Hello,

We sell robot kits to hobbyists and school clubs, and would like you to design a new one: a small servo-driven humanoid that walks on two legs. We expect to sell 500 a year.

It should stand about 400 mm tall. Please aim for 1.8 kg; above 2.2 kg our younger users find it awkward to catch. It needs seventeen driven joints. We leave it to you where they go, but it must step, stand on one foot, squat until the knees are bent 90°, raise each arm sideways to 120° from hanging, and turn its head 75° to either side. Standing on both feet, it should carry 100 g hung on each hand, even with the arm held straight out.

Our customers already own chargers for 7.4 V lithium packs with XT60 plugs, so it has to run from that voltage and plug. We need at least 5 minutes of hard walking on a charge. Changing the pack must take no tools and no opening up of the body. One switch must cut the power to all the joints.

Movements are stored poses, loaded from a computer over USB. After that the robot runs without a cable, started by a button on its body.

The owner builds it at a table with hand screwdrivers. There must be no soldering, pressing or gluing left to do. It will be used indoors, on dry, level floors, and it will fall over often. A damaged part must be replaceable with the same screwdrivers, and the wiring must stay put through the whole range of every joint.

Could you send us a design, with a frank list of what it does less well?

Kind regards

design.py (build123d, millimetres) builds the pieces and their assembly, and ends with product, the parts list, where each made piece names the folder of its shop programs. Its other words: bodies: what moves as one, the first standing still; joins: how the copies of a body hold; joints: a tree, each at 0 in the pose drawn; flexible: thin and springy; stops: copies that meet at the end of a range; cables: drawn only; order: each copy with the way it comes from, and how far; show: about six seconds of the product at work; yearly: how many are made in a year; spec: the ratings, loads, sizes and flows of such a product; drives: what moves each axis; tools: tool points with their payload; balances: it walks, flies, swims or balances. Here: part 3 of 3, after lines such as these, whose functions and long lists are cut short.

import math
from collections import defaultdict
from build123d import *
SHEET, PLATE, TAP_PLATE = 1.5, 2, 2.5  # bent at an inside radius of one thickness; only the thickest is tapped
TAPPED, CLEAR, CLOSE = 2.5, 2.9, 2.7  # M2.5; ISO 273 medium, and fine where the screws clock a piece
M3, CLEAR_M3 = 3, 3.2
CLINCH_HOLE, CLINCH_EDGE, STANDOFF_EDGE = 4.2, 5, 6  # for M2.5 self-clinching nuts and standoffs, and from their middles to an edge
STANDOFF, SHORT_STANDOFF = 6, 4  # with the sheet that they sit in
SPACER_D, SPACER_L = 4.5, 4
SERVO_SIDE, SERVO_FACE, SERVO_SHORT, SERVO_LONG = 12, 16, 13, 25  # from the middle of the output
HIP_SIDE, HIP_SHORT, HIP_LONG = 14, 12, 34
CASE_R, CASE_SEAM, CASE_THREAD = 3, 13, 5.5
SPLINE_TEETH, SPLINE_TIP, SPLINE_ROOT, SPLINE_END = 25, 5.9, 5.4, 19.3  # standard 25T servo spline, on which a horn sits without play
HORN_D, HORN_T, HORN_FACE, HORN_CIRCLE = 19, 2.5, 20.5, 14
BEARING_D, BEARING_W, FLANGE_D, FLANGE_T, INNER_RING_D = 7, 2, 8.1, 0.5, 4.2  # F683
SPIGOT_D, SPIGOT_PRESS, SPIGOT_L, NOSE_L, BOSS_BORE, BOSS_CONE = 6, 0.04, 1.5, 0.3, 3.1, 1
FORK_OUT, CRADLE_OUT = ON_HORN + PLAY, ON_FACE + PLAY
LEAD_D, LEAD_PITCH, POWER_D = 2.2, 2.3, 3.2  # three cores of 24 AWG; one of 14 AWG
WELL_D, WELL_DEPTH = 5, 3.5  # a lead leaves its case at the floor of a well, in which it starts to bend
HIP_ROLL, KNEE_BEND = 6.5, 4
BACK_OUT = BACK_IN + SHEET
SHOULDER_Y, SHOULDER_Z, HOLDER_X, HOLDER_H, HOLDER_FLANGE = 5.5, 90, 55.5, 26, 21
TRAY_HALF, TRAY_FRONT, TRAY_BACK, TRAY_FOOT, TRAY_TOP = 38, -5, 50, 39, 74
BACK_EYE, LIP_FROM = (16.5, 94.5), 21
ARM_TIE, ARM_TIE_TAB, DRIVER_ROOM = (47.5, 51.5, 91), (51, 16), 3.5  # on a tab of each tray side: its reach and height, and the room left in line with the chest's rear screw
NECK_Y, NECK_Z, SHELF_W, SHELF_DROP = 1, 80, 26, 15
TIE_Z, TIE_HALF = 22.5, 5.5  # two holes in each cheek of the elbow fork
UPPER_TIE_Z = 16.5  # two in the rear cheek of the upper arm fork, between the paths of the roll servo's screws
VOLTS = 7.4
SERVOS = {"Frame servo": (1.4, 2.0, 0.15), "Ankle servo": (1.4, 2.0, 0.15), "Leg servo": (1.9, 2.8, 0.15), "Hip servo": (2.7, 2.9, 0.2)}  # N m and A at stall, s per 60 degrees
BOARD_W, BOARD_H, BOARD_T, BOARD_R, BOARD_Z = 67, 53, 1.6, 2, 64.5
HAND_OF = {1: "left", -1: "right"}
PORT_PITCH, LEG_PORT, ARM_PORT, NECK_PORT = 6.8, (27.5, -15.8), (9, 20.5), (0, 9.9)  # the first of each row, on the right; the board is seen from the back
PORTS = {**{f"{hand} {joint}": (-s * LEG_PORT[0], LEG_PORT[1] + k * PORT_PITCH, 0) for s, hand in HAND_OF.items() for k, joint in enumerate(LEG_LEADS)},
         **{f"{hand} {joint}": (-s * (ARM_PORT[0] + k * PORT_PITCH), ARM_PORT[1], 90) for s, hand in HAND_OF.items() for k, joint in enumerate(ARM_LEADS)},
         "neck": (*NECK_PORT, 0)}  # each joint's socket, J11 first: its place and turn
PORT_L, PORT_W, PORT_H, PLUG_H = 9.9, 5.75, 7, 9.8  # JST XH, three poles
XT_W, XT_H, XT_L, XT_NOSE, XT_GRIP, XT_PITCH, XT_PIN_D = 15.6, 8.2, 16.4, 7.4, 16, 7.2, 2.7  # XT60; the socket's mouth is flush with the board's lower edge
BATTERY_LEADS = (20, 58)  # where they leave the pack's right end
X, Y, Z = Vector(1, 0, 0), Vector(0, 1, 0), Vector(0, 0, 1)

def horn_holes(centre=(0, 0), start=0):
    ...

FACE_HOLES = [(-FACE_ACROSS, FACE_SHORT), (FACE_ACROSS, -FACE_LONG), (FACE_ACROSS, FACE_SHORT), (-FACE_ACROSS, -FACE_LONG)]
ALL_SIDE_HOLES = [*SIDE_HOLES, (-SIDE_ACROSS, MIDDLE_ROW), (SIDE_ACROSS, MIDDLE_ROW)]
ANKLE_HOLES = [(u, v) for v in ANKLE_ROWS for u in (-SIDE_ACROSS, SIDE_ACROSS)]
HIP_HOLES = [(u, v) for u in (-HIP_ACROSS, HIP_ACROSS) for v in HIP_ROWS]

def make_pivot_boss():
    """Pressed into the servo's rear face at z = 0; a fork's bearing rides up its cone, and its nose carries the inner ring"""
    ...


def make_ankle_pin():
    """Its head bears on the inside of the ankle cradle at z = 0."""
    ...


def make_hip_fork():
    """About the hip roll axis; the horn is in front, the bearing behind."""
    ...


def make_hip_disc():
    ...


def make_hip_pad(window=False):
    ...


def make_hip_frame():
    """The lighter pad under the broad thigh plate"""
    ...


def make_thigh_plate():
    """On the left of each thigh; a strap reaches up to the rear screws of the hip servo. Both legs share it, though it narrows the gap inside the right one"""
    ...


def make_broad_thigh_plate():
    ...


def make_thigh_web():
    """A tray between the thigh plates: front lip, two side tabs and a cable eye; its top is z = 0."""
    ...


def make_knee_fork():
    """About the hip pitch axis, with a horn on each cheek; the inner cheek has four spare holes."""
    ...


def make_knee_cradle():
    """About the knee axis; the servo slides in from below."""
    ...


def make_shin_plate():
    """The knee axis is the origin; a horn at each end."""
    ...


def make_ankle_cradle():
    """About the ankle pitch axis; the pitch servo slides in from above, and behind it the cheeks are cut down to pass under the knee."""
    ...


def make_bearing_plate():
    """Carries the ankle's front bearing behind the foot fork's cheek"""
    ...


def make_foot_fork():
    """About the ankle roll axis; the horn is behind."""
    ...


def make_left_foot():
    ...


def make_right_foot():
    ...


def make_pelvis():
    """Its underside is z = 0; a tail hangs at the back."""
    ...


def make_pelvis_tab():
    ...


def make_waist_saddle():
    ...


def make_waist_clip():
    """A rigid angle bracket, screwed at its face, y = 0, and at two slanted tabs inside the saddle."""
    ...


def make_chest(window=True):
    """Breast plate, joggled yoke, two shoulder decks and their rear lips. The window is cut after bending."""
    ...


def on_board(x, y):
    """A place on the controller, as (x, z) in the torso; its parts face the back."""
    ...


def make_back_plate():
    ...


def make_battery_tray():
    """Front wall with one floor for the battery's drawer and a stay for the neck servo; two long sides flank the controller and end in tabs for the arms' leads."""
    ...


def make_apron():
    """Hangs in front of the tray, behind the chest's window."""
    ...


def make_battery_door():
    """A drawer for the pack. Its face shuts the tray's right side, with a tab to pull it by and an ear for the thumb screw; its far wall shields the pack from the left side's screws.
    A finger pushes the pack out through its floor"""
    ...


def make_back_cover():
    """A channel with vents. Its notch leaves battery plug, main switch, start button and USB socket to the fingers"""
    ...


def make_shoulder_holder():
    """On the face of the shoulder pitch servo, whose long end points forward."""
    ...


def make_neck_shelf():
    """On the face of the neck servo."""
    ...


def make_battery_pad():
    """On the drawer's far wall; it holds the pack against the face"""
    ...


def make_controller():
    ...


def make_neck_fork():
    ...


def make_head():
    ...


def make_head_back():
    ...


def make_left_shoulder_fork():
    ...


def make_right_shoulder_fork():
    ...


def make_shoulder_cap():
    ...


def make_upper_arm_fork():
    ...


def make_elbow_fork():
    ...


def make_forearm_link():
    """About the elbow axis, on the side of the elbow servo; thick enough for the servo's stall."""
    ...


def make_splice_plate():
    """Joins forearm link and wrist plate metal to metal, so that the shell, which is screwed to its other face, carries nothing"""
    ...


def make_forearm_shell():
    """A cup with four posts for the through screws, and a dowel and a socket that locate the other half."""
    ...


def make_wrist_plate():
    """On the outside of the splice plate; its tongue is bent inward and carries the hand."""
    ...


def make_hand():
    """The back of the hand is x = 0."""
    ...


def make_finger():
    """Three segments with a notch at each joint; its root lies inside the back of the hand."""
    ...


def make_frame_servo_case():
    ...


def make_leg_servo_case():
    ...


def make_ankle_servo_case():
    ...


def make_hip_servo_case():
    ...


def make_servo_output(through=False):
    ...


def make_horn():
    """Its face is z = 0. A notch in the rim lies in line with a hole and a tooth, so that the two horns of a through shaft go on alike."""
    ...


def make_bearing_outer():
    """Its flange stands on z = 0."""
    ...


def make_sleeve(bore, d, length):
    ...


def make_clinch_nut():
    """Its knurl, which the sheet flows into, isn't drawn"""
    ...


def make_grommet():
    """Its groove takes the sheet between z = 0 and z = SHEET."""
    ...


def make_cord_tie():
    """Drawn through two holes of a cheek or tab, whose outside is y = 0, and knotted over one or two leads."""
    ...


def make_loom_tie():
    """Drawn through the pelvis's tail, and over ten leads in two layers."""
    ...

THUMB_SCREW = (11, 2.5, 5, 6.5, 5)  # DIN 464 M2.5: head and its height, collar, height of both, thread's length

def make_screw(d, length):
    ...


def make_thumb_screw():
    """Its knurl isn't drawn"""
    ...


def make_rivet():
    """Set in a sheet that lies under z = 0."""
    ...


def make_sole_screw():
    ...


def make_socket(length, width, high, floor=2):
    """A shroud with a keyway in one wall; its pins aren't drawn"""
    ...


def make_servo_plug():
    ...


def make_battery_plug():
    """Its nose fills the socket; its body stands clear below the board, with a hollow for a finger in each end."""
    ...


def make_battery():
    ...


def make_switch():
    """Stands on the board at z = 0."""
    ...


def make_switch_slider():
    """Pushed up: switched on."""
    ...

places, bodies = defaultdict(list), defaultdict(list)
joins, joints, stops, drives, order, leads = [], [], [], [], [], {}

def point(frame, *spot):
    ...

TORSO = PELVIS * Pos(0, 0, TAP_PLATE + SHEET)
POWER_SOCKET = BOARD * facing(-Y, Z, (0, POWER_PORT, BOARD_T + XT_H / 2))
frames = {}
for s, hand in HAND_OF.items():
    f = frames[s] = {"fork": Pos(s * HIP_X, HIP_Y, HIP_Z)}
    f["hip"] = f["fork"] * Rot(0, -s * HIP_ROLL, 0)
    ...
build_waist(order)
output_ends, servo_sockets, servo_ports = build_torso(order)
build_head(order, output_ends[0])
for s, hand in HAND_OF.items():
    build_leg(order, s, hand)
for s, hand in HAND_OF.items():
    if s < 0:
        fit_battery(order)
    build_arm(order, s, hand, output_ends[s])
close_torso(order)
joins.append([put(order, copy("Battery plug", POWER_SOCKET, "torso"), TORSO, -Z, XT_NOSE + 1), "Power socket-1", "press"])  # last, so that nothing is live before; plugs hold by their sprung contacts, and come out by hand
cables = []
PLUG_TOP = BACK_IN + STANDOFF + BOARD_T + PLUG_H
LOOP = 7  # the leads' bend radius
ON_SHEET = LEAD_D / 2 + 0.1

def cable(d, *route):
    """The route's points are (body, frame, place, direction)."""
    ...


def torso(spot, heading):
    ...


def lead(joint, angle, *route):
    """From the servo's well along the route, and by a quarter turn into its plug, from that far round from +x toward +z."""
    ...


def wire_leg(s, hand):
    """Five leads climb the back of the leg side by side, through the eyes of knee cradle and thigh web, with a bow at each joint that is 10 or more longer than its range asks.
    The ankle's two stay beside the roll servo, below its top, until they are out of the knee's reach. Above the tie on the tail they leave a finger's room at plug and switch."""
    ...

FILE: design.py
def wire_arm(s, hand):
    """The leads of roll servo and elbow hang in loops of 130 behind the shoulder, of which pitch and roll take up 90 at most, and are tied to the tray's tab."""
    f, upper, shoulder, fore = frames[s], f"{hand} upper arm", f"{hand} shoulder", f"{hand} forearm"
    x, y, z, on_cheek, over = s * ARM_TIE[0], ARM_TIE[1] + ON_SHEET, ARM_TIE[2], FORK_OUT + ON_SHEET, SERVO_SHORT - WELL_DEPTH + LOOP
    lead(f"{hand} shoulder roll", 90 - s * 45, (shoulder, f["roll servo"], (-s * LOOP, 0, over), X * -s), (shoulder, f["shoulder"], (-s * 18.5, 10, 15.5), Y), (shoulder, f["shoulder"], (-s * 18.5, 21, 14), (0, 1, -0.3)),
         torso((s * 61, 68, 76), (0, 1, -0.1)), torso((s * 58, 80, 88), Z), torso((s * 59, 66, z + 5), (-s * 0.2, -1, -0.3)), torso((x, y, z + LEAD_PITCH / 2), X * -s), torso((s * 28, y, z + LEAD_PITCH / 2 + 0.3), X * -s))
    lead(f"{hand} elbow", 90 - s * 60, (fore, f["elbow"], (0, LOOP, -over), Y), (fore, f["elbow"], (0, FORK_OUT, -over), Y), (fore, f["elbow"], (0, FORK_OUT + 10, -3), Z),
         (upper, f["arm end"], (0, on_cheek, TIE_Z), Z), (upper, f["arm"], (0, on_cheek, -UPPER_TIE_Z), Z), (upper, f["arm"], (0, on_cheek + 10, -6), Y),
         torso((s * 68, 72, 62), (-s * 0.2, 1, -0.1)), torso((s * 62, 86, 74), Z), torso((s * 62, 69, z - 3), (-s * 0.2, -1, 0.2)), torso((x, y, z - LEAD_PITCH / 2), X * -s), torso((s * 34, y, z - LEAD_PITCH / 2), X * -s))
    turn = SHOULDER_Y + over
    through_eye(f"{hand} shoulder pitch", s, -1.5, torso((s * (HOLDER_X - SERVO_FACE - LOOP - 2), turn, SHOULDER_Z + 1), (-s, -0.3, 0.1)))


def through_eye(joint, side, up, *route):
    """A lead from inside the chest leaves by an eye in the back plate, and passes over the controller's upper edge."""
    x, z, (port_x, port_z) = side * BACK_EYE[0], BACK_EYE[1] + up, on_board(*PORTS[joint][:2])
    top = BOARD_Z + ARM_PORT[1] + 2 * LOOP + 0.5
    drop = [torso((port_x, PLUG_TOP + LOOP, top - LOOP - 1), -Z)] if port_z < BOARD_Z + ARM_PORT[1] else []
    lead(joint, 90, *route, torso((x, BACK_OUT - SHEET / 2, z), Y), torso((port_x * 0.8 + x * 0.2, PLUG_TOP - 1, top), ((port_x - x) / 20, 1, 0)), *drop)


def wire_battery():
    """The pack's own leads, about 100 long: over the drawer's face, round the waist and up into the plug, which they let out by more than its length."""
    (y, z), under = BATTERY_LEADS, point(TORSO.inverse() * POWER_SOCKET, 0, 0, XT_L + XT_GRIP)
    for pole in (-1, 1):
        lane, x = y + pole * (POWER_D / 2 + 0.1), -pole * XT_PITCH / 2
        cable(POWER_D, torso((-TRAY_HALF, lane, z), -X), torso((-TRAY_HALF - 10.5, lane, z - 10.5), -Z), torso((-TRAY_HALF - 6, lane + 6, 22), (0.35, 0.45, -1)),
              torso((x - 13, under[1] - 2.5 + 1.5 * pole, under[2] - 13 + 2 * pole), X), torso((x, *under[1:]), Z))


wire_battery()
through_eye("neck", 1, 2.5, torso((LOOP + 2, NECK_Y + SERVO_SHORT + 4.5, NECK_Z + 5), (1, -0.1, 1)))
for s, hand in HAND_OF.items():
    wire_leg(s, hand)
    wire_arm(s, hand)


def placed(piece, shape):
    return [place * shape for place in places[piece]]


if __name__ == "__main__":
    assembly = Compound(children=[
        *placed("Pelvis", make_pelvis()),  # Pelvis
        *placed("Hip fork", make_hip_fork()),  # Hip fork
        *placed("Pelvis tab", make_pelvis_tab()),  # Pelvis tab
        *placed("Waist saddle", make_waist_saddle()),  # Waist saddle
        *placed("Waist clip", make_waist_clip()),  # Waist clip
        *placed("Back plate", make_back_plate()),  # Back plate
        *placed("Battery pad", make_battery_pad()),  # Battery pad
        *placed("Shoulder holder", make_shoulder_holder()),  # Shoulder holder
        *placed("Neck shelf", make_neck_shelf()),  # Neck shelf
        *placed("Controller", make_controller()),  # Controller
        *placed("Battery tray", make_battery_tray()),  # Battery tray
        *placed("Apron", make_apron()),  # Apron
        *placed("Battery door", make_battery_door()),  # Battery door
        *placed("Neck fork", make_neck_fork()),  # Neck fork
        *placed("Head back", make_head_back()),  # Head back
        *placed("Head", make_head()),  # Head
        *placed("Hip pad", make_hip_pad()),  # Hip pad
        *placed("Hip frame", make_hip_frame()),  # Hip frame
        *placed("Thigh plate", make_thigh_plate()),  # Thigh plate
        *placed("Thigh web", make_thigh_web()),  # Thigh web
        *placed("Broad thigh plate", make_broad_thigh_plate()),  # Broad thigh plate
        *placed("Knee cradle", make_knee_cradle()),  # Knee cradle
        *placed("Knee fork", make_knee_fork()),  # Knee fork
        *placed("Ankle cradle", make_ankle_cradle()),  # Ankle cradle
        *placed("Ankle pin", make_ankle_pin()),  # Ankle pin
        *placed("Bearing plate", make_bearing_plate()),  # Bearing plate
        *placed("Foot fork", make_foot_fork()),  # Foot fork
        *placed("Left foot", make_left_foot()),  # Left foot
        *placed("Shin plate", make_shin_plate()),  # Shin plate
        *placed("Pivot boss", make_pivot_boss()),  # Pivot boss
        *placed("Hip disc", make_hip_disc()),  # Hip disc
        *placed("Right foot", make_right_foot()),  # Right foot
        *placed("Left shoulder fork", make_left_shoulder_fork()),  # Left shoulder fork
        *placed("Shoulder cap", make_shoulder_cap()),  # Shoulder cap
        *placed("Elbow fork", make_elbow_fork()),  # Elbow fork
        *placed("Upper arm fork", make_upper_arm_fork()),  # Upper arm fork
        *placed("Splice plate", make_splice_plate()),  # Splice plate
        *placed("Forearm shell", make_forearm_shell()),  # Forearm shell
        *placed("Wrist plate", make_wrist_plate()),  # Wrist plate
        *placed("Hand", make_hand()),  # Hand
        *placed("Finger", make_finger()),  # Finger
        *placed("Forearm link", make_forearm_link()),  # Forearm link
        *placed("Right shoulder fork", make_right_shoulder_fork()),  # Right shoulder fork
        *placed("Back cover", make_back_cover()),  # Back cover
        *placed("Chest", make_chest()),  # Chest
        *placed("Horn", make_horn()),  # Horn
        *placed("Bearing outer ring", make_bearing_outer()),  # Bearing outer ring
        *placed("Bearing inner ring", make_sleeve(M3, INNER_RING_D, BEARING_W)),  # Bearing inner ring
        *placed("Clinch nut", make_clinch_nut()),  # Clinch nut
        *placed("Standoff", make_sleeve(TAPPED, CLINCH_HOLE, STANDOFF)),  # Standoff
        *placed("Grommet", make_grommet()),  # Grommet
        *placed("Short standoff", make_sleeve(TAPPED, CLINCH_HOLE, SHORT_STANDOFF)),  # Short standoff
        *placed("Frame servo case", make_frame_servo_case()),  # Frame servo case
        *placed("Frame servo output", make_servo_output()),  # Frame servo output
        *placed("Main switch", make_switch()),  # Main switch
        *placed("Switch slider", make_switch_slider()),  # Switch slider
        *placed("Servo socket", make_socket(PORT_L, PORT_W, PORT_H)),  # Servo socket
        *placed("Power socket", make_socket(XT_W, XT_H, XT_L, XT_L - XT_NOSE)),  # Power socket
        *placed("Battery", make_battery()),  # Battery
        *placed("Battery plug", make_battery_plug()),  # Battery plug
        *placed("Hip servo case", make_hip_servo_case()),  # Hip servo case
        *placed("Hip servo output", make_servo_output()),  # Hip servo output
        *placed("Leg servo case", make_leg_servo_case()),  # Leg servo case
        *placed("Leg servo output", make_servo_output(through=True)),  # Leg servo output
        *placed("Ankle servo case", make_ankle_servo_case()),  # Ankle servo case
        *placed("Ankle servo output", make_servo_output()),  # Ankle servo output
        *placed("Spacer", make_sleeve(CLOSE, SPACER_D, SPACER_L)),  # Spacer
        *placed("Rivet", make_rivet()),  # Rivet
        *placed("Cord tie", make_cord_tie()),  # Cord tie
        *placed("Servo plug", make_servo_plug()),  # Servo plug
        *placed("Loom tie", make_loom_tie()),  # Loom tie
        *placed("Black screw M2.5x10", make_screw(2.5, 10)),  # Black screw M2.5x10
        *placed("Black screw M2.5x25", make_screw(2.5, 25)),  # Black screw M2.5x25
        *placed("Black screw M2.5x4", make_screw(2.5, 4)),  # Black screw M2.5x4
        *placed("Black screw M2.5x5", make_screw(2.5, 5)),  # Black screw M2.5x5
        *placed("Black screw M2.5x6", make_screw(2.5, 6)),  # Black screw M2.5x6
        *placed("Black screw M3x6", make_screw(3, 6)),  # Black screw M3x6
        *placed("Screw M2.5x10", make_screw(2.5, 10)),  # Screw M2.5x10
        *placed("Screw M2.5x25", make_screw(2.5, 25)),  # Screw M2.5x25

        *placed("Screw M2.5x4", make_screw(2.5, 4)),  # Screw M2.5x4
        *placed("Screw M2.5x5", make_screw(2.5, 5)),  # Screw M2.5x5
        *placed("Screw M2.5x6", make_screw(2.5, 6)),  # Screw M2.5x6
        *placed("Screw M2.5x8", make_screw(2.5, 8)),  # Screw M2.5x8
        *placed("Screw M3x10", make_screw(3, 10)),  # Screw M3x10
        *placed("Screw M3x12", make_screw(3, 12)),  # Screw M3x12
        *placed("Screw M3x6", make_screw(3, 6)),  # Screw M3x6
        *placed("Sole screw M2.5x5", make_sole_screw()),  # Sole screw M2.5x5
        *placed("Thumb screw M2.5x5", make_thumb_screw()),  # Thumb screw M2.5x5
    ])


# ---------------------------------------------------------------- The product
def made(name, material="aluminium 5052-H32", finish="#2c2c29 anodised"):
    return {name: {"folder": name.lower().replace(" ", "_"), "material": material, "finish": finish}}


def thread(d, start, end):
    return {"male": False, "d": d, "pitch": {2.5: 0.45, 3: 0.5}[d], "from": list(start), "to": list(end)}


FACE_THREADS = [thread(TAPPED, (x, y, k * SERVO_FACE), (x, y, k * (SERVO_FACE - CASE_THREAD))) for x, y in FACE_HOLES for k in (-1, 1)]
PIVOT_THREAD = thread(M3, (0, 0, SPIGOT_L + 0.3 - SERVO_FACE), (0, 0, 8 - SERVO_FACE))
OUTPUT_THREADS = [thread(M3, (0, 0, k * SPLINE_END), (0, 0, k * (SPLINE_END - 7))) for k in (1, -1)]


def side_thread_list(points, side):
    return [thread(TAPPED, (k * side, v, u), (k * (side - CASE_THREAD), v, u)) for u, v in points for k in (-1, 1)]


def servo_pieces(kind, sold_as, grams, case_threads, ends=1):
    stall, amps, seconds = SERVOS[kind]
    name = f"{sold_as}, high voltage, metal gears, brass inserts, 25T spline, 270 deg, {VOLTS} V {amps} A, {stall} N m stall, {seconds} s per 60 deg"
    return {f"{kind} case": {"bought": name, "finish": "#2e2e2b plastic", "material": "PA6-GF30", "grams": grams - 3 * ends, "threads": case_threads},
            f"{kind} output": {"bought": name, "finish": "steel", "material": "steel", "grams": 3 * ends, "threads": OUTPUT_THREADS[:ends]}}


def screw_piece(name):
    """Machine screws are bought with a thread-locking patch, which their standard's name doesn't say"""
    kind, size = name.rsplit(" ", 1)
    if kind == "Thumb screw":
        return {"bought": f"knurled thumb screw DIN 464 {size}", "finish": "blackened steel", "material": "steel", "grams": 2.6, "threads": [{**thread(TAPPED, (0, 0, 0), (0, 0, -THUMB_SCREW[-1])), "male": True}]}
    standard = "ISO10642" if kind == "Sole screw" else "ISO7045"
    return {"bought": f"{standard} {size}", "finish": "blackened steel" if kind.startswith("Black") else "nickel"}


BRACKETS = ["Pelvis", "Pelvis tab", "Hip fork", "Hip disc", "Hip pad", "Hip frame", "Thigh plate", "Broad thigh plate", "Thigh web", "Knee fork", "Knee cradle", "Shin plate", "Ankle cradle", "Bearing plate", "Foot fork",
            "Left foot", "Right foot", "Waist saddle", "Waist clip", "Chest", "Back plate", "Battery tray", "Apron", "Battery door", "Back cover", "Shoulder holder", "Neck shelf", "Neck fork", "Head", "Head back",
            "Left shoulder fork", "Right shoulder fork", "Shoulder cap", "Upper arm fork", "Elbow fork", "Forearm link", "Splice plate", "Wrist plate", "Hand", "Finger"]
F683 = "flanged ball bearing F683 3 x 7 x 2"
SLIDE_SWITCH = "slide switch C&K 1101M2S3CQE2 with detent, 6 A 28 V"


def pair(**moves):
    """The same moves on both sides."""
    return {f"{hand} {name.replace('_', ' ')}": angle for name, angle in moves.items() for hand in HAND_OF.values()}


LEAN, TILT = 9, 3  # of the legs and of the whole robot, which put its weight over one foot


def leg(hand, roll, bend, ahead=0):
    """The sole stays level: roll counts from plumb, bend is the knee's, and the leg swings ahead."""
    return {f"{hand} hip roll": roll - HIP_ROLL, f"{hand} ankle roll": roll - HIP_ROLL, f"{hand} hip pitch": bend / 2 + ahead, f"{hand} knee": bend, f"{hand} ankle pitch": bend / 2 - ahead}


def lean(stands, free):
    return {**leg(stands, -LEAN, 10), **leg(free, LEAN, 10), f"{stands} shoulder roll": 55, f"{free} shoulder roll": 12}


def lift(stands, free):
    return {**leg(free, LEAN, 70, 15), f"{stands} ankle roll": -LEAN - TILT - HIP_ROLL, f"{free} shoulder pitch": -35, f"{stands} shoulder pitch": 40}


SHOW = [
    (0.8, {**pair(shoulder_roll=70, elbow=-60), "neck": 55}),
    (0.8, {**lean("right", "left"), **pair(elbow=10), "neck": -55}),
    (0.6, {**lift("right", "left"), "neck": 0}),
    (0.5, lean("right", "left")),
    (0.9, lean("left", "right")),
    (0.6, lift("left", "right")),
    (0.5, lean("left", "right")),
    (0.9, {**leg("left", HIP_ROLL, 70), **leg("right", HIP_ROLL, 70), **pair(shoulder_pitch=75, shoulder_roll=0, elbow=20)}),
    (0.8, {**leg("left", HIP_ROLL, 0), **leg("right", HIP_ROLL, 0), **pair(shoulder_pitch=0, elbow=0)}),
]

product = {
    "name": "17-axis bracket humanoid kit",
    "yearly": 500,
    "pieces": {
        **{name: piece for bracket in BRACKETS for name, piece in made(bracket).items()},
        **made("Pivot boss", "aluminium 6061-T6", "#4a4a48 anodised"),
        **made("Ankle pin", "stainless steel 303", "stainless steel"),
        **made("Forearm shell", "ABS", "#2e2e2b plastic"),
        **made("Battery pad", "foam", "black foam"),
        **made("Controller", "FR4", "green plastic"),
        **servo_pieces("Frame servo", "robot servo 38 x 24 x 32", 52, [*FACE_THREADS, *side_thread_list(ALL_SIDE_HOLES, SERVO_SIDE), PIVOT_THREAD]),
        **servo_pieces("Ankle servo", "robot servo 31 x 24 x 32", 44, side_thread_list(ANKLE_HOLES, SERVO_SIDE)),
        **servo_pieces("Leg servo", "robot servo with through shaft 38 x 24 x 32", 56, FACE_THREADS, 2),
        **servo_pieces("Hip servo", "robot servo 46 x 28 x 32", 65, [*side_thread_list(HIP_HOLES, HIP_SIDE), PIVOT_THREAD]),
        "Horn": {"bought": "aluminium disc horn 25T, 19 mm, 4 x M2.5 on 14 mm, with index notch", "finish": "#4a4a48 anodised", "material": "aluminium", "grams": 1.8,
                 "threads": [thread(TAPPED, (x, y, 0), (x, y, -HORN_T)) for x, y in horn_holes()]},
        "Bearing outer ring": {"bought": F683, "finish": "steel", "material": "bearing steel 100Cr6", "grams": 0.3},
        "Bearing inner ring": {"bought": F683, "finish": "steel", "material": "bearing steel 100Cr6", "grams": 0.1},
        "Spacer": {"bought": "spacer sleeve 2.7 x 4.5 x 4", "finish": "#2c2c29 anodised", "material": "aluminium", "grams": 0.1},
        "Grommet": {"bought": "slit oval grommet 14 x 5.5 for 1.5 mm sheet", "finish": "black rubber", "material": "rubber", "grams": 0.1},
        **{name: {"bought": "braided nylon cord 0.8 x 100", "finish": "black plastic", "material": "PA6", "grams": 0.1, "flexible": True} for name in ("Cord tie", "Loom tie")},
        "Rivet": {"bought": "RIVET 2x1.5", "finish": "blackened steel"},
        "Clinch nut": {"bought": "CLINCH M2.5", "finish": "blackened steel"},
        "Standoff": {"bought": f"STANDOFF M2.5x{STANDOFF}", "finish": "blackened steel"},
        "Short standoff": {"bought": f"STANDOFF M2.5x{SHORT_STANDOFF}", "finish": "blackened steel"},
        "Battery": {"bought": "lithium polymer pack 2S 7.4 V 1300 mAh 45C with protection and balancing board, 50 A fuse and thermistor", "finish": "black plastic", "grams": 76},
        "Main switch": {"bought": SLIDE_SWITCH, "finish": "black plastic", "grams": 1.8},
        "Switch slider": {"bought": SLIDE_SWITCH, "finish": "black plastic", "grams": 0.3},
        "Battery plug": {"bought": "XT60H-F plug 60 A", "finish": "black plastic", "material": "PA6", "grams": 4},
        "Power socket": {"bought": "XT60PW-M board socket 60 A", "finish": "black plastic", "material": "PA6", "grams": 3.5},
        "Servo socket": {"bought": "JST B3B-XH-A board socket 3 A", "finish": "white plastic", "material": "PA6", "grams": 0.3},
        "Servo plug": {"bought": "JST XHP-3 plug 3 A", "finish": "white plastic", "material": "PA6", "grams": 0.2},
        **{name: screw_piece(name) for name in places if "screw " in name.lower()},
    },
    "bodies": {"torso": bodies["torso"], **bodies},
    "joins": joins,
    "joints": joints,
    "stops": stops,
    "drives": drives,
    "tools": [{"on": f"Hand-{k + 1}", "at": point(frames[s]["hand"], -10, 0, -55), "payload_kg": 0.1} for k, s in enumerate(HAND_OF)],
    "balances": True,  # it walks by stored poses, with no sensor for balance
    "cables": cables,
    "order": order,
    "show": [{"move": move, "seconds": seconds} for seconds, move in SHOW],
    "spec": {"grams": 1800, "size": [None, None, 400], "volts": VOLTS},
}
